Operators of rack servers need two 10 Gbit/s Ethernet ports that a technician can replace from the aisle in a minute. The product is a dual-port SFP+ network card for the small OCP NIC 3.0 bay. It slides in between two rails and plugs into the server at the back.

The swap must need no tool, leave no loose piece and move no neighbouring card. Server fans blow air from the back of the card out through its front. The front must still touch the metal mouth of the bay on all four sides, to hold in radio noise.

The maker assembles electronics and runs small presses. It has no hand-soldering line, and its moulds may have one side slide at most.

| Item | Target or limit |
|---|---|
| Yearly volume | 20,000 |
| Cost of all parts except the circuit | 8 euros |
| Mass | 120 g at most |
| Board, fixed by the bay | 76 x 115 x 1.57 mm, 168 contacts at 0.6 mm |
| Bay spacing | 89 mm |
| Room from 15 mm behind the board's front edge | 11.5 mm above the board, 2 mm below |
| Chassis fixing | one M3 threaded hole, 42.5 mm right of the bay's centre |
| Reach ahead of the chassis face | 18 mm at most |
| Modules, to SFF-8432 | 13.55 x 8.55 mm, held against a 90 N pull |
| Pull to remove the card | 100 N; front moves 1 mm at most, lasting set under 0.1 mm |
| Vent holes | 3 mm across at most |
| Power | 12 W at most, from 12 V |
| Air | 0 to 55 °C, about 2 m/s |

# The design

**What the bay leaves me**

The bay fixes the board, its contacts and the room above it. My own choices are the front, the ports, the cooling and the way the card is held and drawn out. Three loads matter: 100 N on whatever the hand pulls, 90 N on a module through its latch, and the heat.

I budget 7 W for the controller, 1 W for each module and 1 W for converter losses. That is 10 W, or 10/12 = 0.83 A. If the air may warm by 15 K, it must flow at 10/(1080 x 15) = 0.00062 m³/s, about 0.62 l/s.

**Ports apart, air between them**

Two ports side by side in the middle would close the middle of the front, and the heat sink's air would have to go round them. I put them 14.85 mm either side of the centre instead. That leaves 14.2 mm of front plate between their windows, enough for nine vents, with nine more outside the ports. The 18 holes are 2.1 mm across. The controller sits behind the ports, where the air arrives first.

Each port is a folded cage of 0.25 mm phosphor bronze, nickel plated. One progressive die makes both, 40,000 a year. With no hand soldering, I give each cage twelve needle-eye legs, 0.2 mm larger than their plated holes, and press it into the board after reflow.

A module's latch post drops into a window in a tongue under the mouth. Beside that window 2.6 mm of the tongue's width remains, so 90 N gives 90/(2.6 x 0.25) = 138 MPa. The pull then runs through the floor into both side walls. The floor is bent from the left wall; on the right its flap laps the wall and snaps over two catches.

**Steel front, thin springs**

The front plate is a channel of 0.8 mm S355 steel, nickel plated, with flanges above and below the board. Aluminium is lighter, but has a third of the stiffness. I estimate that the steel plate's top edge moves 0.7 mm under 100 N; aluminium of the same gauge would move about 2 mm and miss the 1 mm limit. A progressive die suits the volume and asks for one thickness and one bend radius, 0.65 mm.

The port windows set the plate's oddest shape. A cage's roof is 9.7 mm above the board, and its contact fingers need 0.5 mm more. The top bend starts at 10.25 mm, so a plain window would leave 0.05 mm of flat metal over it. I part the roof there and raise it into a small hood with its own lip.

The plate could carry its own contact fingers for the bay, but not at this thickness. An arch of 5 mm radius pressed flat in 0.8 mm sheet is strained 0.4/5.4 = 7%. In 0.05 mm strip it is 0.5%, which hard stainless 301 can take. So separate strips clip round the rear edges of the flanges, 13 fingers above and 11 below. They share one section, and so the same forming, which saves tooling cost. A riveted bronze finger closes each side. A thin sprung collar does the same job between each cage and its window. The gap there is 0.5 mm at the sides and below, so fingers that rose 0.49 mm would miss the window by 0.01 mm. The plate can also shift 0.15 mm on its screws and 0.1 mm with their nuts, 0.25 mm in all, and a board 10% off its thickness moves it 0.16 mm up or down. So each finger slopes up to 0.85 mm at the window's rear edge, 0.35 mm past it. It is held 2.2 mm ahead of that edge, which strains the bronze 1.5 x 0.05 x 0.35/2.2² = 0.54%, close to its yield. Where a cage sits off centre, the fingers on the near side are pressed further and keep a set, but they go on pressing.

**Hand on the card**

An ejector lever would multiply the hand's force, but it needs a pivot, a moving arm and a stop. At 100 N a plain tab is enough and serves the cost limit. It is PC-ABS, 14.7 mm long, held by one M2 screw from behind and a peg. The screw is 1.8 mm below the tab's middle and 2.95 mm above its lower edge, so a central pull of 100 N loads it with 100 x 4.75/2.95 = 161 N. The thread has 4.2 mm of plastic, which carries 161/(π x 2 x 4.2) = 6 MPa in shear. Both holes in the foot lie the same way, so one slide forms them.

The pull goes on through the plate to the board. Two M2 screws from below enter nuts soldered into the board. The left one is almost in line with the tab and takes nearly all of it: 100/2.07 = 48 MPa in shear.

A loose thumbscrew would be cheapest, but could fall into the rack. I buy a captive M3 unit and flare its ferrule into an ear on the right of the plate. It travels 4.5 mm. At rest its tip is 0.2 mm inside the ear's back face; driven home it stands 4.3 mm beyond it. The screw head lands on the ferrule, so no plastic is in the clamped stack.

**Cooling under a low roof**

The controller's top is 1.5 mm above the board, and a 0.5 mm pad lies on it. The heat sink is 50 x 50 x 8 mm with 21 fins along the air stream. It holds about 10 cm³ of metal: 28 g in aluminium, 91 g in copper. Copper would take the 104 g card to about 167 g, so it loses on mass. I choose extruded 6063, because gaps about a quarter as wide as the fins are high can still be extruded cheaply.

Four bought push pins hold the sink through springs. Each spring is squeezed from 8 to 5.5 mm; at about 2.75 N/mm that is 6.9 N, or 28 N in all. The pin heads end 10.8 mm above the board.

Underneath, a polycarbonate film on 1 mm foam tape covers the capacitors and all but the foremost leg of each cage. It reaches 1.25 mm below the board, and the pin tips 1.4 mm.

**Putting it together**

The board is reflowed with its controller, receptacles and nuts. The collars are welded to the cages and the cages pressed in. The sink follows with its pad, springs and pins, then the tape and film. The front is built apart: captive screw, side fingers, tab and strips. It slides over the cage mouths from ahead, and two screws from below fix it. The card is then programmed and tested.

**Check against the brief**

- **Size:** met, but for the contacts. The board is 76 x 115 x 1.57 mm; its edge is cut for 168 contacts at 0.6 mm, which aren't in the model yet and must be drawn. The M3 screw stands 42.5 mm right of the board's centre. The card is 85.6 mm wide, so 3.4 mm remains to the next one.
- **Room:** met, 10.8 of 11.5 mm above and 1.4 of 2 mm below.
- **Reach:** met. The knob at rest is the furthest point, 15.5 mm ahead of the chassis, of 18 mm.
- **Mass:** met, 104 of 120 g.
- **Vent holes:** met, 2.1 of 3 mm.
- **Swap:** met for tools, loose pieces and neighbours, by one captive screw and one tab. The minute isn't shown: nine turns free the screw, and a swap must be timed.
- **Hand soldering and slides:** met; none, and one.
- **Power:** 10 W by budget, to be tested.
- **Modules:** size met, with an opening of 14 x 8.95 mm; the 90 N pull is to be tested. The tongue's 138 MPa leaves out the notch at its window's corners, and an entering module bends it to about 480 MPa; I estimate 400 MPa at the ends of the floor's slits and at the leg roots. The bronze's temper isn't chosen yet, and must be hard enough for these.
- **Card pull, 100 N:** to be tested. I estimate 0.7 mm of movement. The plate yields locally at its left screw seat and keeps a set of about 0.02 mm. That leaves out slip: the screw's 2.3 mm hole allows 0.3 mm more, 1 mm in all and past the 0.1 mm set. The clamping must be shown to hold 100 N, or the hole made closer.
- **Radio contact:** to be tested, at the bay's mouth and round the cages. The strips stand 1.4 mm proud and the side fingers 1.1 mm. The collars are weaker: their fingers reach 0.35 mm past the window's edge at the sides and below, and a cage 0.25 mm off centre leaves 0.1 mm of that on its far side. Above, they reach only 0.24 mm past the hood's lip, which ends further forward. A board 10% too thin leaves 0.08 mm of that, and a plate 0.25 mm forward as well would open a gap of about 0.02 mm. The hood's lip must come lower before release.
- **Cooling at 55 °C:** to be tested. The fins offer about 0.013 m². At an assumed 25 W/m²K the sink runs 7/(25 x 0.013) = 22 K above its air. The vents are the weak spot: 0.62 l/s through 62 mm² is 10 m/s, and the brief's 2 m/s over the 76 x 11.5 mm above the board would take 28 m/s. Whether the server's fans can drive that must be worked out; if not, the plate needs more vents.
- **Cost:** not costed. The plain tab, shared strip section, single cage die and extruded sink serve it. All parts must be priced against the 8 euros.

design.py (build123d, millimetres) builds the pieces and their assembly, and ends with product, the parts list, where each made piece names the folder of its shop programs. Its other words: bodies: what moves as one, the first standing still; joins: how the copies of a body hold; joints: a tree, each at 0 in the pose drawn; holds_by: the pair that keeps a setting, or hand, or load; flexible: thin and springy; stops: copies that meet at the end of a range; order: each copy with the way it comes from, and how far; show: about six seconds of the product at work; stands: false if it is held, hung or bolted down; mounted: what a wall, door or bench holds; set: formed after fitting; hosted: borne by the machine named in part_of; part_of: the larger machine; limbs: a latch, tab or flap that bends as part of its piece; yearly: how many are made in a year; spec: the ratings, loads, sizes and flows of such a product; tools: tool points with their payload.

FILE: design.py
"""Dual-port SFP+ network card, OCP NIC 3.0 small form factor."""
from math import cos, radians, sin, sqrt, tan

from build123d import *

# Heights count from the board's upper face, depths (y) from its front edge.
LIFT = 4.45

# Board: OCP NIC 3.0 SFF, with the card edge of SFF-TA-1002 4C+
BOARD_W, BOARD_L, BOARD_T = 76, 115, 1.57
HORN_CHAMFER = 1.3
NOTCH_Y, NOTCH_W, NOTCH_DEPTH = 83.6, 4, 2.8
KEY_SLOTS = [(33.1, 2.7, 5.6), (20.6, 2.4, 6.7), (0, 1.85, 6.7), (-12.25, 3, 6.7), (-33.1, 2.7, 5.6)]  # x, width, depth
BEVEL_ANGLE, BEVEL_DEPTH = 20, 0.8
TONGUE_ROOM_W, TONGUE_ROOM_L = 8, 3
NUT_X, NUT_Y, NUT_D, NUT_H = 31.8, 5.8, 4.35, 1.5
NUT_HOLE, NUT_PILOT_D, NUT_PILOT_L = 3, 2.8, 1.4
FILM_T, FILM_W, FILM_YS, FILM_HOLE = 0.25, 69, (13, 107), 5
TAPE_W, TAPE_L, TAPE_T, TAPE_X = 5, 90, 1, 31  # holds the film clear of the cages' legs and the capacitors underneath

# Ports: SFF-8432 cage, SFF-8071 receptacle
PORT_X = 14.85
CAGE_W, CAGE_H, CAGE_L, CAGE_T = 14, 8.95, 48.8, 0.25
CAGE_R, REAR_R = 0.5, 0.75  # twice the spring strip's thickness, and three times along its grain
CAGE_FRONT, CAGE_BOTTOM = -5.1, 0.25
CAGE_REAR, CAGE_TOP = CAGE_FRONT + CAGE_L, CAGE_BOTTOM + CAGE_H + 2 * CAGE_T
WALL_X, DATUM_Y = (CAGE_W + CAGE_T) / 2, CAGE_REAR - CAGE_T / 2
CAGE_BEND = CAGE_R + CAGE_T
FLOOR_END, CAGE_RELIEF, SIDE_END, REAR_NECK = 28, 0.3, 42, 12.4
SIDE_LEGS = [(DATUM_Y - back, 0.95) for back in (14.3, 9.6, 4.6)]  # y, hole
LEFT_LEGS = [(DATUM_Y - 27.1, 1.05)] + SIDE_LEGS
RIGHT_LEGS = [(DATUM_Y - back, 1.05) for back in (32.1, 22.1)] + SIDE_LEGS
REAR_LEGS = [(x, 0.95) for x in (-4.8, 0, 4.8)]
SPARE_HOLES = [(x, DATUM_Y - back, 1.05) for x, back in ((WALL_X, 12.1), (WALL_X, 2.1), (-WALL_X, 17.1), (-WALL_X, 37.1),
                                                         (-1.45, 37.1), (-1.45, 17.1), (3.95, 17.1))]
SPARE_HOLES += [(-WALL_X, DATUM_Y - 7.1, 0.85)]
CAGE_HOLES = ([(-WALL_X, y, d) for y, d in LEFT_LEGS] + [(WALL_X, y, d) for y, d in RIGHT_LEGS]
              + [(x, DATUM_Y, d) for x, d in REAR_LEGS] + SPARE_HOLES)
LEG_L, LEG_SHOULDER, LEG_EYE_Z, LEG_BEAM = 2.05, 1.6, -0.8, 0.24
LEG_TIGHT = 0.2  # the needle eye stands so much over its hole, and closes as it is pressed in
LEG_ROOM_W, LEG_ROOM_X, LEG_WINDOW_TOP = LEG_SHOULDER + 2 * CAGE_RELIEF, -4.1, 2.4  # openings of the floor and its flap round the legs
BEND_TOP = CAGE_BOTTOM + CAGE_BEND
FLAP_FRONT, FLAP_TOP, SEAM_Z, SEAM_GAP = 1.5, 4.2, 2, 0.05
LOCK_YS, LOCK_W, LOCK_ZS, LOCK_OUT = (6.5, 25.7), 1.6, (1.55, 3), 0.4
CONTACT_YS, CONTACT_Z, CONTACT_W, CONTACT_IN = (33.6, 36.4), 3, 1.2, 0.3
FOOT_X, FOOT_Y, FOOT_D = 5.05, 2.7, 0.8
ROOF_HOLE_D = 2
ROOF_HOLES = [(x, 38.5 - 4.6 * row) for row in range(7) for x in ((0,) if row % 2 else (-3.95, 3.95))]
REAR_SLOT, REAR_SLOT_Z = (3.2, 1.2), 6.6
TONGUE_W, LIP_Y, LIP_DROP = 6, -3.9, 0.7
TONGUE_ROOT, TONGUE_RISE, LATCH_SWING = 5.4, 0.35, 8  # it rises to follow the module through its play; 2.2 N free the post
# The module stops with its shoulder on the mouth; its post, 2.65 x 2.6 x 0.65, then begins 2.5 behind it, and its rear lies 47.5 behind it
LATCH_Y, LATCH_W = CAGE_FRONT + 2.35, 3.4
LATCH_WINDOW = [(-LATCH_W / 2, LATCH_Y), (LATCH_W / 2, LATCH_Y), (0, LATCH_Y + LATCH_W)]
KICK_Y, KICK_BACK, KICK_KNEE, KICK_END = CAGE_FRONT + 45.7, CAGE_REAR - 0.65, 5.8, 0.6  # the kick-out springs give 1.8, and push with 13 N
KICK_TOP, KICK_TIP_W, KICK_SLIT = CAGE_TOP - CAGE_BEND - CAGE_RELIEF, 1.2, 1  # a slit lets the wall's end flex with them
SOCKET_W, SOCKET_L, SOCKET_H, SOCKET_Y = 11.2, 7.4, 5.4, DATUM_Y - 6.2
PEG_X, PEG_HOLE = 4.8, 1.55
COLLAR_T, COLLAR_FRONT, COLLAR_BAND, COLLAR_GAP = 0.05, -4.8, 0.8, 7.8
FINGER_W, FINGER_PITCH, FINGER_RISE, WINDOW_GAP = 2.25, 2.6, 0.85, 0.5  # the fingers are drawn free; the window presses them in

# Controller and heat sink
CHIP_Y, CHIP_W, CHIP_H, CHIP_WATTS = 80.1, 25, 1.5, 7
PAD_W, PAD_T = 20, 0.5
SINK_W, SINK_L, SINK_H, SINK_BASE, SINK_Y, SINK_Z = 50, 50, 8, 2, 78.2, CHIP_H + PAD_T
FINS, FIN_ROOT, FIN_TIP, FIN_R = 21, 1, 0.8, 0.35
PIN_X, PIN_YS, PIN_HOLE, POCKET_D = 19.3, (62, 98.2), 3.1, 7.4
PINS = [(x, y) for y in PIN_YS for x in (-PIN_X, PIN_X)]
PIN_HEAD_D, PIN_HEAD_H, PIN_HEAD_Z = 6.2, 1.3, 9.5
PIN_PILOT_D, PIN_PILOT_L, PIN_BARB_L = 4.1, 3, 1.4  # the pilot centres the spring; the barb ends level with the faceplate
PIN_SPRING = {"wire": 0.6, "outer": 5.5, "active_coils": 3.5, "free_length": 8, "fitted_length": round(PIN_HEAD_Z - SINK_Z - SINK_BASE, 2)}

# Faceplate: fills the mouth of an OCP NIC 3.0 SFF bay
T, R = 0.8, 0.65
FRONT, REAR, TOP, BOTTOM = -2.6, 11, 11.7, -3
FACE_X, ROOF_X, SIDE_X, SKIRT_X, WING_TOP = 35.2, 33.7, 35.7, 35.4, 9.9
SIDE_FRONT, SIDE_BOTTOM, SIDE_CHAMFER, SKIRT_FRONT, SKIRT_BOTTOM = 4.4, 0.6, 1.2, -1, 8.6
VENT_D, VENT_PITCH, VENT_Z, VENT_RISE = 2.1, 4.1, 4.35, 4
VENTS = [(x, VENT_Z + VENT_RISE * row) for x in (-25.5, -VENT_PITCH, 0, VENT_PITCH, 25.5, 25.5 + VENT_PITCH) for row in (-1, 0, 1)]
WINDOW_W, WINDOW_BOTTOM = CAGE_W + 2 * (CAGE_T + WINDOW_GAP), CAGE_BOTTOM - WINDOW_GAP
HOOD_W, HOOD_ROOT, HOOD_KNEE, HOOD_RISE = WINDOW_W - 2 * T, 0.4, -0.15, radians(18)
HOOD_LIP = 1.78  # the top bend runs on through the hoods and turns their lips down
LATCH_NOTCH_W, LATCH_NOTCH_Z = 7, -0.7
EAR_FRONT, EAR_END, EAR_H, EAR_R, EAR_SLOPE = -4.6, 47.6, 11.2, 4.8, (38.5, 40.1)
SCREW_X, SCREW_Z, EAR_HOLE, EAR_SINK = 42.5, 2.7, 5.45, 6.1
DIMPLE_D, DIMPLE_H, M2_HOLE = 4.2, -BOARD_T - BOTTOM - T, 2.3
RIVET_Y, RIVET_Z, RIVET_D, RIVET_HOLE, RIVET_HEAD = 7.7, 5.4, 2.4, 2.5, 3.6
STRIP_T, STRIP_PITCH, STRIP_SLIT, TOP_FINGERS, TOP_HOOKS = 0.05, 4.8, 0.45, 13, 7
BOTTOM_FINGERS, BOTTOM_HOOKS = 11, 4  # the flange stays whole beside its screws
STRIP_BAND, STRIP_CROWN, STRIP_BARB = (3.9, 5), 5, 0.3  # pressed flat, the crown is strained 0.5%
SLOT_W, SLOT_YS = 4.9, (1.8, 3.9)
SIDE_FINGER_T, SIDE_FINGER_H = 0.05, 5.6  # strips and fingers stand free until the bay's walls press them

# Pull tab
TAB_X, TAB_Z, TAB_L, TAB_W, TAB_FOOT, TAB_H = -32.2, 4.8, 14.7, 4.6, 9.5, 11.4
TAB_LIP = (6, 1.1, 13.7)
TAB_RIM, TAB_STEP, TAB_SHALLOW, TAB_DEEP = 1, 7.3, 0.3, 1.5
TAB_SCREW_Z, TAB_CORE_Z, TAB_PILOT, TAB_PILOT_L, TAB_PEG_Z = -1.8, 1, 1.6, 5.2, 3.2
TAB_PEG_D, TAB_DRAFT = 2.5, 1  # the peg is too thick for the screw's hole, so the tab goes on one way up

# Captive M3 panel screw, bought as a unit; heights from the front of the ear
TRAVEL = 4.5
FERRULE_D, FERRULE_H, FLANGE_D, FLANGE_H, SHANK_D = 6.4, 7.4, 7.4, 0.8, 5.4
FERRULE_BORE, LEDGE_HOLE, LEDGE_H, SHANK_BORE = 5, 3.6, 0.6, 4.6
CAP_D, CAP_ROOT, CAP_RIBS, CAP_TOP = 9.9, 9.3, 26, 14.7
CAP_BORE, CAP_FLOOR, CAP_LIP_BORE, CAP_LIP_H = 7.7, FERRULE_H + TRAVEL + 0.2, 6.6, 0.8
HEAD_D, HEAD_Z, CROSS_SPAN, CROSS_W, CROSS_DEPTH = 6, FERRULE_H + TRAVEL, 3.8, 0.8, 2  # ISO 4757 cross recess H
THREAD_D, THREAD_PITCH, THREAD_L, SCREW_TIP = 3, 0.5, 7, -0.6

# Middle lines of the bent sheet: corners, each with its inside radius
FRONT_MID, TOP_MID, BOTTOM_MID = FRONT + T / 2, TOP - T / 2, BOTTOM + T / 2
CHANNEL_LINE = [(REAR, BOTTOM_MID), (FRONT_MID, BOTTOM_MID, R), (FRONT_MID, TOP_MID, R), (REAR, TOP_MID)]
SIDE_LINE = [(ROOF_X, TOP_MID), (SIDE_X - T / 2, TOP_MID, R), (SIDE_X - T / 2, SIDE_BOTTOM)]
SKIRT_LINE = [(ROOF_X, TOP_MID), (SKIRT_X - T / 2, TOP_MID, R), (SKIRT_X - T / 2, SKIRT_BOTTOM)]
HOOD_Y, HOOD_Z = HOOD_KNEE - (HOOD_KNEE - FRONT_MID) * cos(HOOD_RISE), TOP_MID + (HOOD_KNEE - FRONT_MID) * sin(HOOD_RISE)
HOOD_LINE = [(HOOD_ROOT, TOP_MID), (HOOD_KNEE, TOP_MID, R), (HOOD_Y, HOOD_Z, R), (HOOD_Y - HOOD_LIP * sin(HOOD_RISE), HOOD_Z - HOOD_LIP * cos(HOOD_RISE))]
EAR_LINE = [(FACE_X, FRONT_MID), (36.7, FRONT_MID, R), (37.85, EAR_FRONT + T / 2, R), (EAR_END, EAR_FRONT + T / 2)]
ROOF_MID, FLOOR_MID = CAGE_TOP - CAGE_T / 2, CAGE_BOTTOM + CAGE_T / 2
CAGE_LINE = [(0, FLOOR_MID), (-WALL_X, FLOOR_MID, CAGE_R), (-WALL_X, ROOF_MID, CAGE_R), (WALL_X, ROOF_MID, CAGE_R), (WALL_X, BEND_TOP)]
MOUTH_LINE = [(0, FLOOR_MID), (WALL_X, FLOOR_MID, CAGE_R), (WALL_X, SEAM_Z)]
FLAP_LINE = [(0, FLOOR_MID), (WALL_X + CAGE_T, FLOOR_MID, CAGE_R), (WALL_X + CAGE_T, FLAP_TOP)]
LOCK_LINE = [(WALL_X, LOCK_ZS[0]), (WALL_X, LOCK_ZS[0] + 0.35, CAGE_R), (WALL_X + LOCK_OUT, LOCK_ZS[1] - 0.06)]
CONTACT_LINE = [(WALL_X, CONTACT_YS[0]), (WALL_X, CONTACT_YS[0] + 0.3, CAGE_R), (WALL_X - CONTACT_IN, CONTACT_YS[1])]
KICK_LINE = [(WALL_X, SIDE_END), (WALL_X, KICK_BACK, REAR_R), (KICK_KNEE, KICK_BACK, REAR_R), (KICK_END, KICK_Y + CAGE_T / 2)]
REAR_LINE = [(SIDE_END, ROOF_MID), (DATUM_Y, ROOF_MID, REAR_R), (DATUM_Y, CAGE_BOTTOM)]
TONGUE_LINE = [(TONGUE_ROOT, FLOOR_MID), (TONGUE_ROOT - 0.3, FLOOR_MID, CAGE_R), (LIP_Y, FLOOR_MID + TONGUE_RISE, CAGE_R),
               (CAGE_FRONT + 0.1, FLOOR_MID + TONGUE_RISE - LIP_DROP)]
COLLAR_X, COLLAR_Z = (CAGE_W + COLLAR_T) / 2 + CAGE_T, (CAGE_H + COLLAR_T) / 2 + CAGE_T
COLLAR_LINE = [(-COLLAR_GAP / 2, -COLLAR_Z), (-COLLAR_X, -COLLAR_Z, CAGE_BEND), (-COLLAR_X, COLLAR_Z, CAGE_BEND),
               (COLLAR_X, COLLAR_Z, CAGE_BEND), (COLLAR_X, -COLLAR_Z, CAGE_BEND), (COLLAR_GAP / 2, -COLLAR_Z)]
FINGER_CROWN = 2.5 * (FINGER_RISE - COLLAR_T) / (FRONT + T + 3.7)  # the slope has its rise at the window's rear edge, and runs on past it
FINGER_LINE = [(COLLAR_FRONT + COLLAR_BAND, 0), (-3.7, 0, 0.5), (-1.2, FINGER_CROWN, 0.5), (-0.7, FINGER_CROWN - 0.25)]
UNDER = -T - STRIP_T / 2
STRIP_LINE = [(SLOT_YS[1] + STRIP_BARB, -1.1), (3.25, -0.34, 0.2), (8.1, 2.4, STRIP_CROWN), (12, UNDER, 0.3), (8.5, UNDER)]
SIDE_FINGER_LINE = [(-SIDE_FINGER_T / 2, REAR - 0.4), (-SIDE_FINGER_T / 2, 4.1, 0.3), (2.1, 1.6, 1), (0.4, -1)]

UP, DOWN = (Align.CENTER, Align.CENTER, Align.MIN), (Align.CENTER, Align.CENTER, Align.MAX)


def bent(line, t):
    """Sheet of thickness t seen edge-on."""
    with BuildSketch(mode=Mode.PRIVATE) as edge_on:
        with BuildLine():
            FilletPolyline([p[:2] for p in line], radius=[p[2] + t / 2 for p in line[1:-1]])
        trace(line_width=t)
    return edge_on.sketch


def rounded(corners):
    """A closed outline; a third number rounds that corner."""
    with BuildSketch(mode=Mode.PRIVATE) as outline:
        Polygon(*[p[:2] for p in corners], align=None)
        for radius in sorted({p[2] for p in corners if len(p) == 3}):
            places = [Vector(p[:2]) for p in corners if p[2:] == (radius,)]
            fillet([v for v in outline.vertices() if any((Vector(v) - p).length < 0.001 for p in places)], radius)
    return outline.sketch


def across(y):
    """An upright plane at depth y; its normal points to the front."""
    return Plane.XZ.offset(-y)


def cut_box(xs, ys, zs):
    with Locations((sum(xs) / 2, sum(ys) / 2, sum(zs) / 2)):
        Box(*(abs(b - a) for a, b in (xs, ys, zs)), mode=Mode.SUBTRACT)


def spread(middle, width):
    return middle - width / 2, middle + width / 2


def row(count, pitch):
    return [round((n - (count - 1) / 2) * pitch, 3) for n in range(count)]


def leg(at, hole):
    """Outline of a press-fit leg and of its eye, along the wall and up; its corners bear on the plated hole."""
    half = round(sqrt((hole + LEG_TIGHT) ** 2 - CAGE_T ** 2) / 2, 2)
    side = [(LEG_SHOULDER / 2, BEND_TOP + CAGE_RELIEF), (LEG_SHOULDER / 2, 0), (half - 0.2, 0), (half, LEG_EYE_Z + 0.15), (half, LEG_EYE_Z - 0.15), (0.15, -LEG_L)]
    eye = [(0, LEG_EYE_Z + 0.9, 0.11), (LEG_BEAM - half, LEG_EYE_Z, 0.5), (0, LEG_EYE_Z - 0.9, 0.11), (half - LEG_BEAM, LEG_EYE_Z, 0.5)]
    return [(at - u, z) for u, z in side] + [(at + u, z) for u, z in side[::-1]], [(at + u, z, r) for u, z, r in eye]


def board_outline():
    half, c = BOARD_W / 2, HORN_CHAMFER
    near, far = spread(NOTCH_Y, NOTCH_W)
    side = [(PORT_X - TONGUE_ROOM_W / 2, 0), (PORT_X - TONGUE_ROOM_W / 2, TONGUE_ROOM_L, 1), (PORT_X + TONGUE_ROOM_W / 2, TONGUE_ROOM_L, 1),
            (PORT_X + TONGUE_ROOM_W / 2, 0), (half, 0), (half, near), (half - NOTCH_DEPTH, near, 0.6), (half - NOTCH_DEPTH, far, 0.6),
            (half, far), (half, BOARD_L - c), (half - c, BOARD_L)]
    rear = []
    for x, width, depth in KEY_SLOTS:
        left, right = spread(x, width)
        right_lead, left_lead = (c if edge > half - 4 else 0.3 for edge in (right, -left))
        rear += [(right + right_lead, BOARD_L), (right, BOARD_L - right_lead), (right, BOARD_L - depth, 0.9),
                 (left, BOARD_L - depth, 0.9), (left, BOARD_L - left_lead), (left - left_lead, BOARD_L)]
    return side + rear + [(-x, *rest) for x, *rest in side[::-1]]


def make_board():
    holes = [(x, y, PIN_HOLE) for x, y in PINS]
    for s in (-1, 1):
        holes += [(s * NUT_X, NUT_Y, NUT_HOLE), (s * PORT_X - PEG_X, SOCKET_Y, PEG_HOLE), (s * PORT_X + PEG_X, SOCKET_Y, PEG_HOLE)]
        holes += [(s * PORT_X + x, y, d) for x, y, d in CAGE_HOLES]
    with BuildPart() as board:
        with BuildSketch():
            add(rounded(board_outline()))
            for x, y, d in holes:
                with Locations((x, y)):
                    Circle(d / 2, mode=Mode.SUBTRACT)
        extrude(amount=BOARD_T)
        with BuildSketch(Plane.YZ):  # lead-in bevel on both faces of the finger edge
            for z, turn in ((0, BEVEL_ANGLE), (BOARD_T, -BEVEL_ANGLE)):
                with Locations(Location((BOARD_L - BEVEL_DEPTH, z), turn)):
                    Rectangle(2, 1, align=(Align.MIN, Align.MIN if z else Align.MAX))
        extrude(amount=BOARD_W, both=True, mode=Mode.SUBTRACT)
    return board.part


def make_insulator():
    with BuildPart() as film:
        with BuildSketch():
            with Locations((0, sum(FILM_YS) / 2)):
                RectangleRounded(FILM_W, FILM_YS[1] - FILM_YS[0], 2)
            with Locations(*PINS):
                Circle(FILM_HOLE / 2, mode=Mode.SUBTRACT)
        extrude(amount=FILM_T)
    return film.part


def make_insulator_tape():
    with BuildPart() as tape:
        Box(TAPE_W, TAPE_L, TAPE_T, align=DOWN)
    return tape.part


def make_controller():
    with BuildPart() as chip:
        Box(CHIP_W, CHIP_W, CHIP_H - 0.5, align=UP)
        Box(PAD_W, PAD_W, CHIP_H, align=UP)
    return chip.part


def make_receptacle():
    with BuildPart() as socket:
        Box(SOCKET_W, SOCKET_L, SOCKET_H, align=UP)
        cut_box(spread(0, 9.4), (-SOCKET_L / 2, 3.1), spread(3.3, 1.2))  # takes the module's card, 9.2 x 1
        chamfer(socket.faces().sort_by(Axis.Y)[0].inner_wires()[0].edges(), 0.4)
        with Locations((-PEG_X, 0), (PEG_X, 0)):
            Cylinder(0.7, 1, align=DOWN)
    return socket.part


def make_board_nut():
    with BuildPart() as nut:
        Cylinder(NUT_D / 2, NUT_H, align=UP)
        Cylinder(NUT_PILOT_D / 2, NUT_PILOT_L, align=DOWN)
        Hole(1)
    return nut.part

def make_cage():
    inner, outer, beyond, leg_y = CAGE_W / 2, CAGE_W / 2 + CAGE_T, CAGE_W, LEFT_LEGS[0][0]
    low, mouth = (0, BEND_TOP + CAGE_RELIEF), FLAP_FRONT - CAGE_RELIEF
    with BuildPart(mode=Mode.PRIVATE) as floor:  # right half: it butts the wall at the mouth, and laps it from there on
        for line, front, rear in ((MOUTH_LINE, CAGE_FRONT, FLAP_FRONT), (FLAP_LINE, FLAP_FRONT, FLOOR_END)):
            with BuildSketch(across(rear)):
                add(bent(line, CAGE_T))
            extrude(amount=rear - front)
        cut_box((outer - CAGE_BEND - CAGE_RELIEF, beyond), (mouth, FLAP_FRONT), (0, FLAP_TOP))
        cut_box((0, beyond), spread(leg_y, CAGE_RELIEF), (0, FLAP_TOP))
        for y, _ in RIGHT_LEGS[:2]:
            cut_box((outer - CAGE_BEND, beyond), spread(y, LEG_SHOULDER + 0.2), (0, LEG_WINDOW_TOP))
        for y in LOCK_YS:
            cut_box((inner, beyond), spread(y, LOCK_W + 0.2), LOCK_ZS)
    with BuildPart(mode=Mode.PRIVATE) as springs:
        with BuildSketch(Plane.XY.offset(CAGE_BOTTOM)):  # kick-out spring: it tapers to pass over the receptacle, and laps the rear corner
            add(bent(KICK_LINE, CAGE_T))
        extrude(amount=KICK_TOP - CAGE_BOTTOM)
        with BuildSketch(across(CAGE_REAR)):
            Polygon((KICK_KNEE - CAGE_RELIEF, CAGE_BOTTOM), (KICK_END, KICK_TOP - KICK_TIP_W), (0, KICK_TOP - KICK_TIP_W), (0, CAGE_BOTTOM), align=None)
        extrude(amount=CAGE_REAR - KICK_Y, dir=(0, -1, 0), mode=Mode.SUBTRACT)
        with BuildSketch(Plane.XY.offset(CONTACT_Z)):  # earths the module's shell
            add(bent(CONTACT_LINE, CAGE_T))
        extrude(amount=CONTACT_W / 2, both=True)
        mirror(about=Plane.YZ)
    with BuildPart() as cage:
        with BuildSketch(across(SIDE_END)):
            add(bent(CAGE_LINE, CAGE_T))
        extrude(amount=SIDE_END - CAGE_FRONT)
        cut_box((-outer, 0), (FLOOR_END, SIDE_END), low)  # open over the receptacle
        cut_box((-outer, LEG_ROOM_X), spread(leg_y, LEG_ROOM_W), low)  # a leg is cut from the floor, which is parted there
        cut_box((-outer, 0), spread(leg_y, CAGE_RELIEF), low)
        cut_box((inner, outer), (CAGE_FRONT, mouth), (0, SEAM_Z + SEAM_GAP))
        with Locations(*[(x, FLOOR_END + CAGE_RELIEF, CAGE_BOTTOM) for x in (-outer, inner)]):
            Box(CAGE_T, SIDE_END - FLOOR_END - CAGE_RELIEF, low[1], align=Align.MIN)
        for s in (-1, 1):
            cut_box((s * inner, s * outer), (CONTACT_YS[0], CONTACT_YS[1] + CAGE_RELIEF), spread(CONTACT_Z, CONTACT_W + 2 * CAGE_RELIEF))
            cut_box((s * inner, s * outer), (SIDE_END - KICK_SLIT, SIDE_END), (KICK_TOP, KICK_TOP + CAGE_RELIEF))
        for y in LOCK_YS:  # lanced catches lock the seam in the flap's windows
            cut_box((inner, outer), spread(y, LOCK_W + 2 * CAGE_RELIEF), (LOCK_ZS[0], LOCK_ZS[1] + CAGE_RELIEF))
            with BuildSketch(across(y)):
                add(bent(LOCK_LINE, CAGE_T))
            extrude(amount=LOCK_W / 2, both=True)
        add([floor.part, springs.part])
        with BuildSketch(Plane.YZ):  # rear wall
            add(bent(REAR_LINE, CAGE_T))
        extrude(amount=REAR_NECK / 2, both=True)
        with BuildSketch(across(DATUM_Y)):
            with Locations((0, CAGE_BOTTOM)):
                Rectangle(2 * outer, KICK_TOP - CAGE_BOTTOM, align=(Align.CENTER, Align.MIN))
        extrude(amount=CAGE_T / 2, both=True)
        with BuildSketch(across(DATUM_Y)):
            with Locations((0, REAR_SLOT_Z)):
                SlotOverall(*REAR_SLOT)
        extrude(amount=CAGE_T / 2, both=True, mode=Mode.SUBTRACT)
        for wall, legs in ((Plane.YZ.offset(-WALL_X), LEFT_LEGS), (Plane.YZ.offset(WALL_X), RIGHT_LEGS), (across(DATUM_Y), REAR_LEGS)):
            with BuildSketch(wall):
                for outline, eye in (leg(*place) for place in legs):
                    Polygon(*outline, align=None)
                    add(rounded(eye), mode=Mode.SUBTRACT)
            extrude(amount=CAGE_T / 2, both=True)
        for z, mode in ((CAGE_BOTTOM, Mode.ADD), (CAGE_BOTTOM + CAGE_T, Mode.SUBTRACT)):  # dimples stand the mouth on the board
            with Locations((-FOOT_X, FOOT_Y, z), (FOOT_X, FOOT_Y, z)):
                Cone(FOOT_D / 2, FOOT_D / 2 + CAGE_BOTTOM, CAGE_BOTTOM, align=DOWN, mode=mode)
        cut_box(spread(0, TONGUE_W + 2 * CAGE_RELIEF), (CAGE_FRONT, TONGUE_ROOT), low)
        with BuildSketch(Plane.YZ):  # latch tongue with its lead-in lip
            add(bent(TONGUE_LINE, CAGE_T))
        extrude(amount=TONGUE_W / 2, both=True)
        with BuildSketch():
            add(rounded([(x, y, 0.2) for x, y in LATCH_WINDOW]))
        extrude(amount=2, mode=Mode.SUBTRACT)
        with BuildSketch(Plane.XY.offset(CAGE_TOP)):
            with Locations(*ROOF_HOLES):
                Circle(ROOF_HOLE_D / 2)
        extrude(amount=-CAGE_T, mode=Mode.SUBTRACT)
    return cage.part


def make_cage_collar():
    with BuildPart(mode=Mode.PRIVATE) as finger:
        with BuildSketch(Plane.YZ):
            add(bent(FINGER_LINE, COLLAR_T))
        extrude(amount=FINGER_W / 2, both=True)
    with BuildPart() as collar:
        with BuildSketch(across(COLLAR_FRONT + COLLAR_BAND)):
            add(bent(COLLAR_LINE, COLLAR_T))
        extrude(amount=COLLAR_BAND)
        for turn, out, places in ((0, COLLAR_Z, range(-2, 3)), (90, COLLAR_X, range(-1, 2)), (180, COLLAR_Z, (-2, 2)), (270, COLLAR_X, range(-1, 2))):
            with Locations(*[Rot(0, turn, 0) * Pos(n * FINGER_PITCH, 0, out) for n in places]):
                add(finger.part)
    return collar.part


def sink_section():
    pitch, lean = (SINK_W - FIN_ROOT) / (FINS - 1), (FIN_ROOT - FIN_TIP) / 2
    corners = []
    for n in range(FINS):
        left, right = spread((n - (FINS - 1) / 2) * pitch, FIN_ROOT)
        corners += [(left, SINK_BASE, FIN_R), (left + lean, SINK_H, FIN_R), (right - lean, SINK_H, FIN_R), (right, SINK_BASE, FIN_R)]
    return [(SINK_W / 2, 0, FIN_R), *corners[-2:0:-1], (-SINK_W / 2, 0, FIN_R)]


def make_heat_sink():
    with BuildPart() as sink:
        with BuildSketch(Plane.XZ):
            add(rounded(sink_section()))
        extrude(amount=SINK_L / 2, both=True)
        with Locations(*[(x, y - SINK_Y, SINK_H) for x, y in PINS]):
            CounterBoreHole(PIN_HOLE / 2, POCKET_D / 2, SINK_H - SINK_BASE)
    return sink.part


def make_thermal_pad():
    with BuildPart() as pad:
        with BuildSketch():
            RectangleRounded(PAD_W, PAD_W, 1)
        extrude(amount=PAD_T)
    return pad.part


def make_push_pin():
    shank, barb, pilot, head = PIN_HOLE / 2 - 0.1, PIN_HOLE / 2 + 0.4, PIN_PILOT_D / 2, PIN_HEAD_D / 2
    catch, top = -BOARD_T - PIN_HEAD_Z, PIN_HEAD_H
    with BuildPart() as pin:
        with BuildSketch(Plane.XZ):
            add(rounded([(0, top), (0, catch - PIN_BARB_L), (1.2, catch - PIN_BARB_L), (barb, catch - 0.2), (barb, catch), (shank, catch),
                         (shank, -PIN_PILOT_L - 0.6), (pilot, -PIN_PILOT_L), (pilot, 0), (head, 0, 0.3), (head, top, 0.4)]))
        revolve()
        cut_box(spread(0, 1.2), spread(0, 2 * barb), (catch - 2, catch + 5))
        for s in (-1, 1):  # flats, so that the folded barbs pass the hole
            cut_box(spread(0, 2 * barb), (s * 1.25, s * barb), (catch - 2, catch))
    return pin.part


def make_pin_spring():
    with BuildPart() as tube:
        Cylinder(PIN_SPRING["outer"] / 2, PIN_SPRING["fitted_length"], align=UP)
        Hole(PIN_SPRING["outer"] / 2 - PIN_SPRING["wire"])
    return tube.part


def ear_outline():
    low, high = spread(SCREW_Z, EAR_H)
    relief = BOTTOM + R + 1.5 * T
    return [(FACE_X, relief), (FACE_X + T, relief), (FACE_X + T, low), (EAR_END, low, EAR_R), (EAR_END, high, EAR_R),
            (EAR_SLOPE[1], high, 1), (EAR_SLOPE[0], WING_TOP), (FACE_X, WING_TOP)]


def make_faceplate():
    with BuildPart(mode=Mode.PRIVATE) as ear:  # joggled forward to lie on the chassis
        with BuildSketch():
            add(bent(EAR_LINE, T))
        extrude(amount=TOP, both=True)
        with BuildSketch(Plane.XZ):
            add(rounded(ear_outline()))
        extrude(amount=-2 * EAR_FRONT, mode=Mode.INTERSECT)
        with Locations(Location((SCREW_X, EAR_FRONT + T, SCREW_Z), (-90, 0, 0))):
            CounterSinkHole(EAR_HOLE / 2, EAR_SINK / 2, T, 90)
    with BuildPart() as plate:
        with BuildSketch(Plane.YZ):
            add(bent(CHANNEL_LINE, T))
        extrude(amount=FACE_X)
        cut_box((ROOF_X, FACE_X), (FRONT, REAR), (WING_TOP, TOP))
        for line, front, rear in ((SIDE_LINE, SIDE_FRONT, REAR), (SKIRT_LINE, SKIRT_FRONT, SIDE_FRONT - T)):
            with BuildSketch(across(rear)):
                add(bent(line, T))
            extrude(amount=rear - front)
        chamfer(plate.edges().filter_by(Axis.X).sort_by_distance((SIDE_X, REAR, SIDE_BOTTOM))[0], SIDE_CHAMFER)
        with Locations(Location((SIDE_X, RIVET_Y, RIVET_Z), (0, 90, 0))):
            CounterSinkHole(RIVET_HOLE / 2, RIVET_HEAD / 2, T, 90)
        cut_box(spread(PORT_X, WINDOW_W), (FRONT, HOOD_ROOT), (WINDOW_BOTTOM, TOP))
        cut_box(spread(PORT_X, LATCH_NOTCH_W), (FRONT, 0), (LATCH_NOTCH_Z, 0))
        with BuildSketch(Plane.YZ.offset(PORT_X)):  # raised hood over the port
            add(bent(HOOD_LINE, T))
        extrude(amount=HOOD_W / 2, both=True)
        for z, mode in ((BOTTOM + T, Mode.ADD), (BOTTOM, Mode.SUBTRACT)):  # dimple: the board's seat, and room for the screw's head
            with Locations((NUT_X, NUT_Y, z)):
                Cone(DIMPLE_D / 2 + DIMPLE_H, DIMPLE_D / 2, DIMPLE_H, align=UP, mode=mode)
        with Locations((NUT_X, NUT_Y, -BOARD_T)):
            Hole(M2_HOLE / 2, T)
        mirror(about=Plane.YZ)
        add(ear.part)
        for hooks, zs in ((TOP_HOOKS, (TOP - T, TOP)), (BOTTOM_HOOKS, (BOTTOM, BOTTOM + T))):
            for x in row(hooks, 2 * STRIP_PITCH):
                cut_box(spread(x, SLOT_W), SLOT_YS, zs)
        with BuildSketch(across(FRONT)):
            with Locations(*VENTS):
                Circle(VENT_D / 2)
            for z, d in ((TAB_SCREW_Z, M2_HOLE), (TAB_PEG_Z, TAB_PEG_D + 0.2)):
                with Locations((TAB_X, TAB_Z + z)):
                    Circle(d / 2)
        extrude(amount=-T, mode=Mode.SUBTRACT)
    return plate.part


def shield_strip(fingers, hooks):
    """Arched fingers that clip round a flange's rear edge; a press on the arch snaps the barbs into their slots."""
    with BuildPart() as strip:
        with BuildSketch(Plane.YZ):
            add(bent(STRIP_LINE, STRIP_T))
        extrude(amount=(fingers * STRIP_PITCH - STRIP_SLIT) / 2, both=True)
        for x in row(fingers - 1, STRIP_PITCH):
            cut_box(spread(x, STRIP_SLIT), (STRIP_BAND[1], REAR + 2), (-2, 3))
        for x in set(row(fingers, STRIP_PITCH)) - set(row(hooks, 2 * STRIP_PITCH)):
            cut_box(spread(x, STRIP_PITCH + STRIP_SLIT), (0, STRIP_BAND[0]), (-2, 3))
            cut_box(spread(x, STRIP_PITCH + STRIP_SLIT), (0, STRIP_BAND[1]), (-2, -T / 2))
    return strip.part


def make_top_strip():
    return shield_strip(TOP_FINGERS, TOP_HOOKS)


def make_bottom_strip():
    return shield_strip(BOTTOM_FINGERS, BOTTOM_HOOKS)


def make_side_finger():
    with BuildPart() as finger:
        with BuildSketch():
            add(bent(SIDE_FINGER_LINE, SIDE_FINGER_T))
        extrude(amount=SIDE_FINGER_H / 2, both=True)
        with Locations(Location((0, RIVET_Y, 0), (0, 90, 0))):
            Hole(RIVET_HOLE / 2, 1)
    return finger.part


def make_rivet():
    shank, head, grip = RIVET_D / 2, RIVET_HEAD / 2, T + SIDE_FINGER_T
    with BuildPart() as rivet:
        with BuildSketch(Plane.XZ):
            Polygon((0, -0.4), (0, -grip), (0.8, -grip), (1.1, -grip - 0.35), (head, -grip - 0.35), (head, -grip),
                    (shank, -grip), (shank, shank - head), (head, 0), (0.6, 0), align=None)
        revolve()
    return rivet.part


def make_wafer_screw():
    with BuildPart() as screw:
        Cylinder(1.9, 0.6, align=UP)
        Cylinder(1, 4, align=DOWN)
        for size in ((1.8, 0.45), (0.45, 1.8)):
            cut_box(spread(0, size[0]), spread(0, size[1]), (-0.2, 0.6))
    return screw.part


def make_tab_screw():
    with BuildPart() as screw:
        Cylinder(1.75, 1.3, align=UP)
        fillet(screw.edges().sort_by(Axis.Z)[-1], 0.6)
        Cylinder(1, 5, align=DOWN)
        for size in ((2, 0.5), (0.5, 2)):
            cut_box(spread(0, size[0]), spread(0, size[1]), (0.3, 1.3))
    return screw.part


def make_pull_tab():
    lip_w, lip_t, lip_h = TAB_LIP
    neck = lip_t - TAB_L
    with BuildPart() as tab:
        with BuildSketch(Plane.YZ) as side:
            with BuildLine():
                back = ThreePointArc((0.2, TAB_FOOT / 2), (-9, TAB_H / 2), (neck - 0.2, TAB_H / 2 - 0.1))
                mirror(back, Plane.XZ)
                Line((0.2, TAB_FOOT / 2), (0.2, -TAB_FOOT / 2))
                Line((neck - 0.2, TAB_H / 2 - 0.1), (neck - 0.2, 0.1 - TAB_H / 2))
            make_face()
        extrude(amount=TAB_W / 2, both=True, taper=TAB_DRAFT)
        cut_box(spread(0, lip_w), (0, 1), spread(0, lip_h))  # flat seat
        for start, depth in ((-TAB_RIM - 0.3, TAB_SHALLOW), (-TAB_STEP, TAB_DEEP)):  # grip recess in each side, deeper past the screw
            with BuildSketch(Plane.YZ.offset(TAB_W / 2)):
                offset(side.sketch_local, -TAB_RIM)
                with Locations((start, 0)):
                    Rectangle(TAB_L, lip_h, align=(Align.MAX, Align.CENTER), mode=Mode.INTERSECT)
                fillet(vertices(), 1)
            recess = extrude(amount=-depth, taper=20, mode=Mode.SUBTRACT)
            mirror(recess, Plane.YZ, mode=Mode.SUBTRACT)
        with BuildSketch(across(neck)):
            RectangleRounded(lip_w, lip_h, 0.5)
        extrude(amount=lip_t)
        fillet(tab.faces().sort_by(Axis.Y)[0].edges(), 0.25)
        fillet(tab.faces().filter_by(Axis.Y).sort_by(Axis.Y)[1].inner_wires()[0].edges(), 0.4)
        with Locations(Location((0, 0, TAB_PEG_Z), (-90, 0, 0))):
            Cylinder(TAB_PEG_D / 2, T, align=UP)
        with Locations(*[Location((0, 0, z), (-90, 0, 0)) for z in (TAB_SCREW_Z, TAB_CORE_Z)]):  # the second hole cores out the foot
            Cone(TAB_PILOT / 2 - 0.05, TAB_PILOT / 2 + 0.03, TAB_PILOT_L, align=DOWN, mode=Mode.SUBTRACT)
    return tab.part


def make_ferrule():
    shank, bore, flare = SHANK_D / 2, SHANK_BORE / 2, (EAR_SINK - SHANK_D) / 2
    with BuildPart() as ferrule:
        with BuildSketch(Plane.XZ):
            Polygon((LEDGE_HOLE / 2, LEDGE_H), (LEDGE_HOLE / 2, 0), (bore, 0), (bore, flare - T), (bore + flare, -T), (shank + flare, -T),
                    (shank, flare - T), (shank, 0), (FERRULE_D / 2, 0), (FERRULE_D / 2, FERRULE_H - FLANGE_H), (FLANGE_D / 2, FERRULE_H - FLANGE_H),
                    (FLANGE_D / 2, FERRULE_H), (FERRULE_BORE / 2, FERRULE_H), (FERRULE_BORE / 2, LEDGE_H), align=None)
        revolve()
    return ferrule.part

def make_thumbscrew():
    shank, head = THREAD_D / 2, HEAD_D / 2
    with BuildPart(mode=Mode.PRIVATE) as recess:
        Box(CROSS_SPAN, CROSS_W, CROSS_DEPTH, align=DOWN)
        Box(CROSS_W, CROSS_SPAN, CROSS_DEPTH, align=DOWN)
        with BuildSketch():
            Rectangle(CROSS_SPAN / 2, CROSS_SPAN / 2, rotation=45)
        extrude(amount=-CROSS_DEPTH, taper=12)
        Cone(CROSS_SPAN / 2 - CROSS_DEPTH * tan(radians(26.5)), CROSS_SPAN / 2, CROSS_DEPTH, align=DOWN, mode=Mode.INTERSECT)
    with BuildPart() as screw:
        with BuildSketch(Plane.XZ):
            add(rounded([(0, SCREW_TIP), (shank - 0.4, SCREW_TIP), (shank, SCREW_TIP + 0.4), (shank, HEAD_Z), (head, HEAD_Z), (head, CAP_TOP, 0.2), (0, CAP_TOP)]))
        revolve()
        with BuildSketch(Plane.XY.offset(CAP_FLOOR + 0.7)):  # keys the cap
            RegularPolygon(head + 0.8, 6)
        extrude(amount=1)
        with Locations((0, 0, CAP_TOP)):
            add(recess.part, mode=Mode.SUBTRACT)
    return screw.part


def make_cap():
    lip, step = FERRULE_H - FLANGE_H, 360 / CAP_RIBS
    foot, rib = lip - CAP_LIP_H, [(CAP_ROOT / 2, -0.5), (CAP_D / 2, -0.12), (CAP_D / 2, 0.12)]
    with BuildPart() as cap:
        with BuildSketch(Plane.XY.offset(foot)):
            Polygon(*[Vector(r, 0).rotate(Axis.Z, (n + part) * step) for n in range(CAP_RIBS) for r, part in rib], align=None)
        extrude(amount=CAP_TOP - foot)
        with BuildSketch(Plane.XZ):  # the lip under the ferrule's flange keeps the screw captive
            Polygon((0, foot), (CAP_LIP_BORE / 2, foot), (CAP_LIP_BORE / 2, lip), (CAP_BORE / 2, lip), (CAP_BORE / 2, CAP_FLOOR),
                    (HEAD_D / 2, CAP_FLOOR), (HEAD_D / 2, CAP_TOP), (0, CAP_TOP), align=None)
        revolve(mode=Mode.SUBTRACT)
        add(make_thumbscrew(), mode=Mode.SUBTRACT)
    return cap.part


def on_card(x=0, y=0, z=0, turn=(0, 0, 0)):
    return Location((x, y, z + LIFT), turn)


if __name__ == "__main__":
    ports, sides = (-PORT_X, PORT_X), ((-1, 180), (1, 0))
    on_ear = on_card(SCREW_X, EAR_FRONT, SCREW_Z, (90, 0, 0))
    cage, collar, receptacle, nut, screw = make_cage(), make_cage_collar(), make_receptacle(), make_board_nut(), make_wafer_screw()
    pin, pin_spring, side_finger, rivet, tape = make_push_pin(), make_pin_spring(), make_side_finger(), make_rivet(), make_insulator_tape()
    assembly = Compound(children=[
        on_card(z=-BOARD_T) * make_board(),  # Board-1
        on_card(y=CHIP_Y) * make_controller(),  # Controller-1
        *[on_card(x, SOCKET_Y) * receptacle for x in ports],  # Receptacle
        *[on_card(x, NUT_Y) * nut for x in (-NUT_X, NUT_X)],  # Board nut
        *[on_card(x, sum(FILM_YS) / 2, -BOARD_T) * tape for x in (-TAPE_X, TAPE_X)],  # Insulator tape
        on_card(z=-BOARD_T - TAPE_T - FILM_T) * make_insulator(),  # Insulator-1
        *[on_card(x) * cage for x in ports],  # Cage
        *[on_card(x, z=(CAGE_BOTTOM + CAGE_TOP) / 2) * collar for x in ports],  # Cage spring collar
        on_card(y=CHIP_Y, z=CHIP_H) * make_thermal_pad(),  # Thermal pad-1
        on_card(y=SINK_Y, z=SINK_Z) * make_heat_sink(),  # Heat sink-1
        *[on_card(x, y, SINK_Z + SINK_BASE) * pin_spring for x, y in PINS],  # Pin spring
        *[on_card(x, y, PIN_HEAD_Z) * pin for x, y in PINS],  # Push pin
        on_card() * make_faceplate(),  # Faceplate-1
        on_card(z=TOP) * make_top_strip(),  # Top spring strip-1
        on_card(z=BOTTOM, turn=(0, 180, 0)) * make_bottom_strip(),  # Bottom spring strip-1
        *[on_card(s * (SIDE_X - T), 0, RIVET_Z, (0, turn, 0)) * side_finger for s, turn in sides],  # Side spring finger
        *[on_card(s * SIDE_X, RIVET_Y, RIVET_Z, (0, 90 + turn, 0)) * rivet for s, turn in sides],  # Rivet
        *[on_card(x, NUT_Y, -BOARD_T - T, (180, 0, 0)) * screw for x in (-NUT_X, NUT_X)],  # Faceplate screw
        on_card(TAB_X, FRONT, TAB_Z) * make_pull_tab(),  # Pull tab-1
        on_card(TAB_X, FRONT + T, TAB_Z + TAB_SCREW_Z, (-90, 0, 0)) * make_tab_screw(),  # Tab screw-1
        on_ear * make_ferrule(),  # Ferrule-1
        on_ear * make_thumbscrew(),  # Thumbscrew-1
        on_ear * make_cap(),  # Thumbscrew cap-1
    ])

ABOVE, BELOW, AHEAD, BEHIND = [0, 0, 1], [0, 0, -1], [0, -1, 0], [0, 1, 0]
PANEL_SCREW = "spring-loaded captive panel screw M3, flare-in, ribbed plastic knob, cross recess"


def copies(name, count):
    return [f"{name}-{n + 1}" for n in range(count)]


def screw_axis(height):
    return [SCREW_X, EAR_FRONT - height, SCREW_Z + LIFT]


product = {
    "name": "Dual-port SFP+ OCP NIC 3.0 network card",
    "yearly": 20000,
    "pieces": {
        "Board": {"folder": "board", "material": "FR4", "finish": "black plastic"},  # black solder mask
        "Controller": {"bought": f"dual 10 GbE controller chip, FCBGA-576 25 x 25, {CHIP_WATTS} W", "finish": "dark grey plastic", "grams": 3},
        "Receptacle": {"bought": "SFP+ receptacle connector SFF-8071, 20 contacts, 3.3 V 0.5 A", "finish": "black plastic", "grams": 0.7},
        "Board nut": {"bought": "surface-mount nut M2, 4.35 x 1.5, tinned steel", "material": "mild steel S235", "finish": "tin", "grams": 0.2,
                      "threads": [{"male": False, "d": 2, "pitch": 0.4, "from": [0, 0, NUT_H], "to": [0, 0, -NUT_PILOT_L]}]},
        "Insulator": {"folder": "insulator", "material": "PC V0", "finish": "black plastic", "flexible": True},
        "Insulator tape": {"bought": f"double-sided foam tape {TAPE_W} x {TAPE_T}, {TAPE_L} long", "material": "foam", "finish": "black rubber", "grams": 0.2},
        "Cage": {"folder": "cage", "material": "phosphor bronze", "finish": "nickel"},
        "Cage spring collar": {"folder": "cage_collar", "material": "phosphor bronze", "finish": "nickel", "flexible": True},
        "Thermal pad": {"bought": f"thermal gap pad {PAD_W} x {PAD_W} x {PAD_T}, ceramic-filled silicone, 3 W/mK", "material": "silicone", "finish": "grey rubber", "grams": 0.6},
        "Heat sink": {"folder": "heat_sink", "material": "aluminium 6063-T6", "finish": "black anodised"},
        "Pin spring": {"folder": "pin_spring", "material": "stainless steel 304", "finish": "stainless steel"},
        "Push pin": {"bought": "heat sink push pin 3 x 13, nylon V0", "material": "PA6 V0", "finish": "black plastic", "grams": 0.12, "flexible": True},
        "Faceplate": {"folder": "faceplate", "material": "structural steel S355", "finish": "nickel"},
        "Top spring strip": {"folder": "top_strip", "material": "stainless spring steel 301", "finish": "stainless steel", "flexible": True},
        "Bottom spring strip": {"folder": "bottom_strip", "material": "stainless spring steel 301", "finish": "stainless steel", "flexible": True},
        "Side spring finger": {"folder": "side_finger", "material": "phosphor bronze", "finish": "tin", "flexible": True},
        "Rivet": {"bought": "countersunk semi-tubular rivet 2.4 x 2.1", "material": "cold-heading steel C10C", "finish": "nickel", "grams": 0.08, "set": True},
        "Faceplate screw": {"bought": "wafer head screw M2 x 4, cross recess, thread lock", "material": "cold-heading steel C10C", "finish": "nickel", "grams": 0.15,
                            "threads": [{"male": True, "d": 2, "pitch": 0.4, "from": [0, 0, 0], "to": [0, 0, -4]}]},
        "Pull tab": {"folder": "pull_tab", "material": "PC-ABS V0", "finish": "#26262c plastic"},
        "Tab screw": {"bought": "thread-forming pan head screw M2 x 5, cross recess", "material": "cold-heading steel C10C", "finish": "nickel", "grams": 0.2,
                      "threads": [{"male": True, "d": 2, "pitch": -0.4, "from": [0, 0, 0], "to": [0, 0, -5]}]},
        "Ferrule": {"bought": PANEL_SCREW, "material": "aluminium 5052-H32", "finish": "aluminium", "grams": 0.4, "set": True},
        "Thumbscrew": {"bought": PANEL_SCREW, "material": "cold-heading steel C10C", "finish": "zinc steel", "grams": 1.4, "hosted": True,
                       "threads": [{"male": True, "d": THREAD_D, "pitch": THREAD_PITCH, "from": [0, 0, SCREW_TIP + THREAD_L], "to": [0, 0, SCREW_TIP]}]},
        "Thumbscrew cap": {"bought": PANEL_SCREW, "material": "PC-ABS V0", "finish": "#26262c plastic", "grams": 0.4},
    },
    "bodies": {"card": ["Board-1"], "screw": ["Thumbscrew-1", "Thumbscrew cap-1"]},
    "joins": [
        *[[part, "Board-1", "solder"] for part in ("Controller-1", *copies("Receptacle", 2), *copies("Board nut", 2))],
        *[[f"Cage-{n}", "Board-1", "press"] for n in (1, 2)],
        *[[f"Cage spring collar-{n}", f"Cage-{n}", "weld"] for n in (1, 2)],  # laser spots
        *[[tape, face, "glue"] for tape in copies("Insulator tape", 2) for face in ("Board-1", "Insulator-1")],
        ["Thermal pad-1", "Heat sink-1", "glue"],  # it clings by its own tack until the springs clamp it
        *[[pin, "Board-1", "snap"] for pin in copies("Push pin", 4)],
        ["Top spring strip-1", "Faceplate-1", "snap"], ["Bottom spring strip-1", "Faceplate-1", "snap"],
        *[[f"Rivet-{n}", held, "stake"] for n in (1, 2) for held in ("Faceplate-1", f"Side spring finger-{n}")],
        ["Ferrule-1", "Faceplate-1", "stake"],
    ],
    "joints": [{"name": "thumbscrew", "type": "turn-slide", "on": "card", "moves": "screw", "at": screw_axis(0), "axis": BEHIND,
                "range": [0, TRAVEL], "holds_by": ["Thumbscrew cap-1", "Ferrule-1"]}],
    "stops": [{"joint": "thumbscrew.slide", "at": 0, "between": ["Thumbscrew cap-1", "Ferrule-1"]},
              {"joint": "thumbscrew.slide", "at": TRAVEL, "between": ["Thumbscrew-1", "Ferrule-1"]}],
    "limbs": [{"name": f"latch {n}", "of": f"Cage-{n}", "box": [[-TONGUE_W / 2 - 0.1, CAGE_FRONT - 0.1, -1], [TONGUE_W / 2 + 0.1, TONGUE_ROOT - 0.2, 2]],
               "at": [x, TONGUE_ROOT - 0.2, FLOOR_MID + LIFT], "axis": [1, 0, 0], "range": [0, LATCH_SWING]} for n, x in ((1, -PORT_X), (2, PORT_X))],
    "order": [
        {"put": ["Board-1"]},
        {"put": ["Controller-1", *copies("Receptacle", 2), *copies("Board nut", 2)], "from": ABOVE, "travel": 10},
        *[step for n in (1, 2) for step in (
            {"group": f"port {n}", "steps": [{"put": [f"Cage-{n}"]}, {"put": [f"Cage spring collar-{n}"], "from": AHEAD, "travel": 10}]},
            {"put": [f"@port {n}"], "from": ABOVE, "travel": 15})],
        {"group": "cooler", "steps": [{"put": ["Heat sink-1"]}, {"put": ["Thermal pad-1"], "from": BELOW, "travel": 5}]},
        {"put": ["@cooler"], "from": ABOVE, "travel": 15},
        {"put": copies("Pin spring", 4), "from": ABOVE, "travel": 15},
        {"put": copies("Push pin", 4), "from": ABOVE, "travel": 20},
        {"put": copies("Insulator tape", 2), "from": BELOW, "travel": 10},
        {"put": ["Insulator-1"], "from": BELOW, "travel": 10},
        {"group": "front", "steps": [
            {"put": ["Faceplate-1"]},
            {"put": ["Ferrule-1", "Thumbscrew-1", "Thumbscrew cap-1"], "from": AHEAD, "travel": 10},
            {"put": ["Side spring finger-1"], "path": [[3, 0, 0], [0, 15, 0]]},
            {"put": ["Side spring finger-2"], "path": [[-3, 0, 0], [0, 15, 0]]},
            {"put": ["Rivet-1"], "from": [-1, 0, 0], "travel": 8},
            {"put": ["Rivet-2"], "from": [1, 0, 0], "travel": 15},
            {"put": ["Pull tab-1"], "from": AHEAD, "travel": 10},
            {"put": ["Tab screw-1"], "from": BEHIND, "travel": 20},
            {"put": ["Top spring strip-1"], "path": [[0, 3, 0], [0, 0, 5]]},
            {"put": ["Bottom spring strip-1"], "path": [[0, 3, 0], [0, 0, -5]]}]},
        {"put": ["@front"], "from": AHEAD, "travel": 25},
        {"put": copies("Faceplate screw", 2), "from": BELOW, "travel": 10},
    ],
    "show": [{"move": {"thumbscrew.slide": TRAVEL, "thumbscrew.turn": 360 * TRAVEL / THREAD_PITCH}, "seconds": 2},
             {"move": {"latch 1": LATCH_SWING, "latch 2": LATCH_SWING}, "seconds": 0.6}, {"move": {"latch 1": 0, "latch 2": 0}, "seconds": 0.3},
             {"light": True, "seconds": 1.5}, {"move": {"thumbscrew.slide": 0, "thumbscrew.turn": 0}, "seconds": 1.6}],
    "stands": False, "mounted": ["Faceplate-1"], "part_of": "server",
    "spec": {"mates": [["Board-1", "OCP NIC"], ["Cage-1", "SFP cage"], ["Thumbscrew-1", "M3"]],
             "swap": {"pull": AHEAD, "grip": "Pull tab-1", "release": "thumbscrew", "tools": False, "undo": ["Thumbscrew-1"]},
             "loads": [{"on": "Pull tab-1", "newtons": 100, "way": AHEAD},
                       {"on": "Cage-1", "newtons": 90, "way": AHEAD, "at": [-PORT_X, LATCH_Y, FLOOR_MID + TONGUE_RISE + LIFT]}],
             "ambient": 55, "celsius": [-10, 70], "air": {"in": BEHIND, "watts": 10, "rise": 15, "m_s": 2, "inlet": 55},
             "volts": 12, "watts": 10, "grams": 104, "size": [132, 85, None]},
}
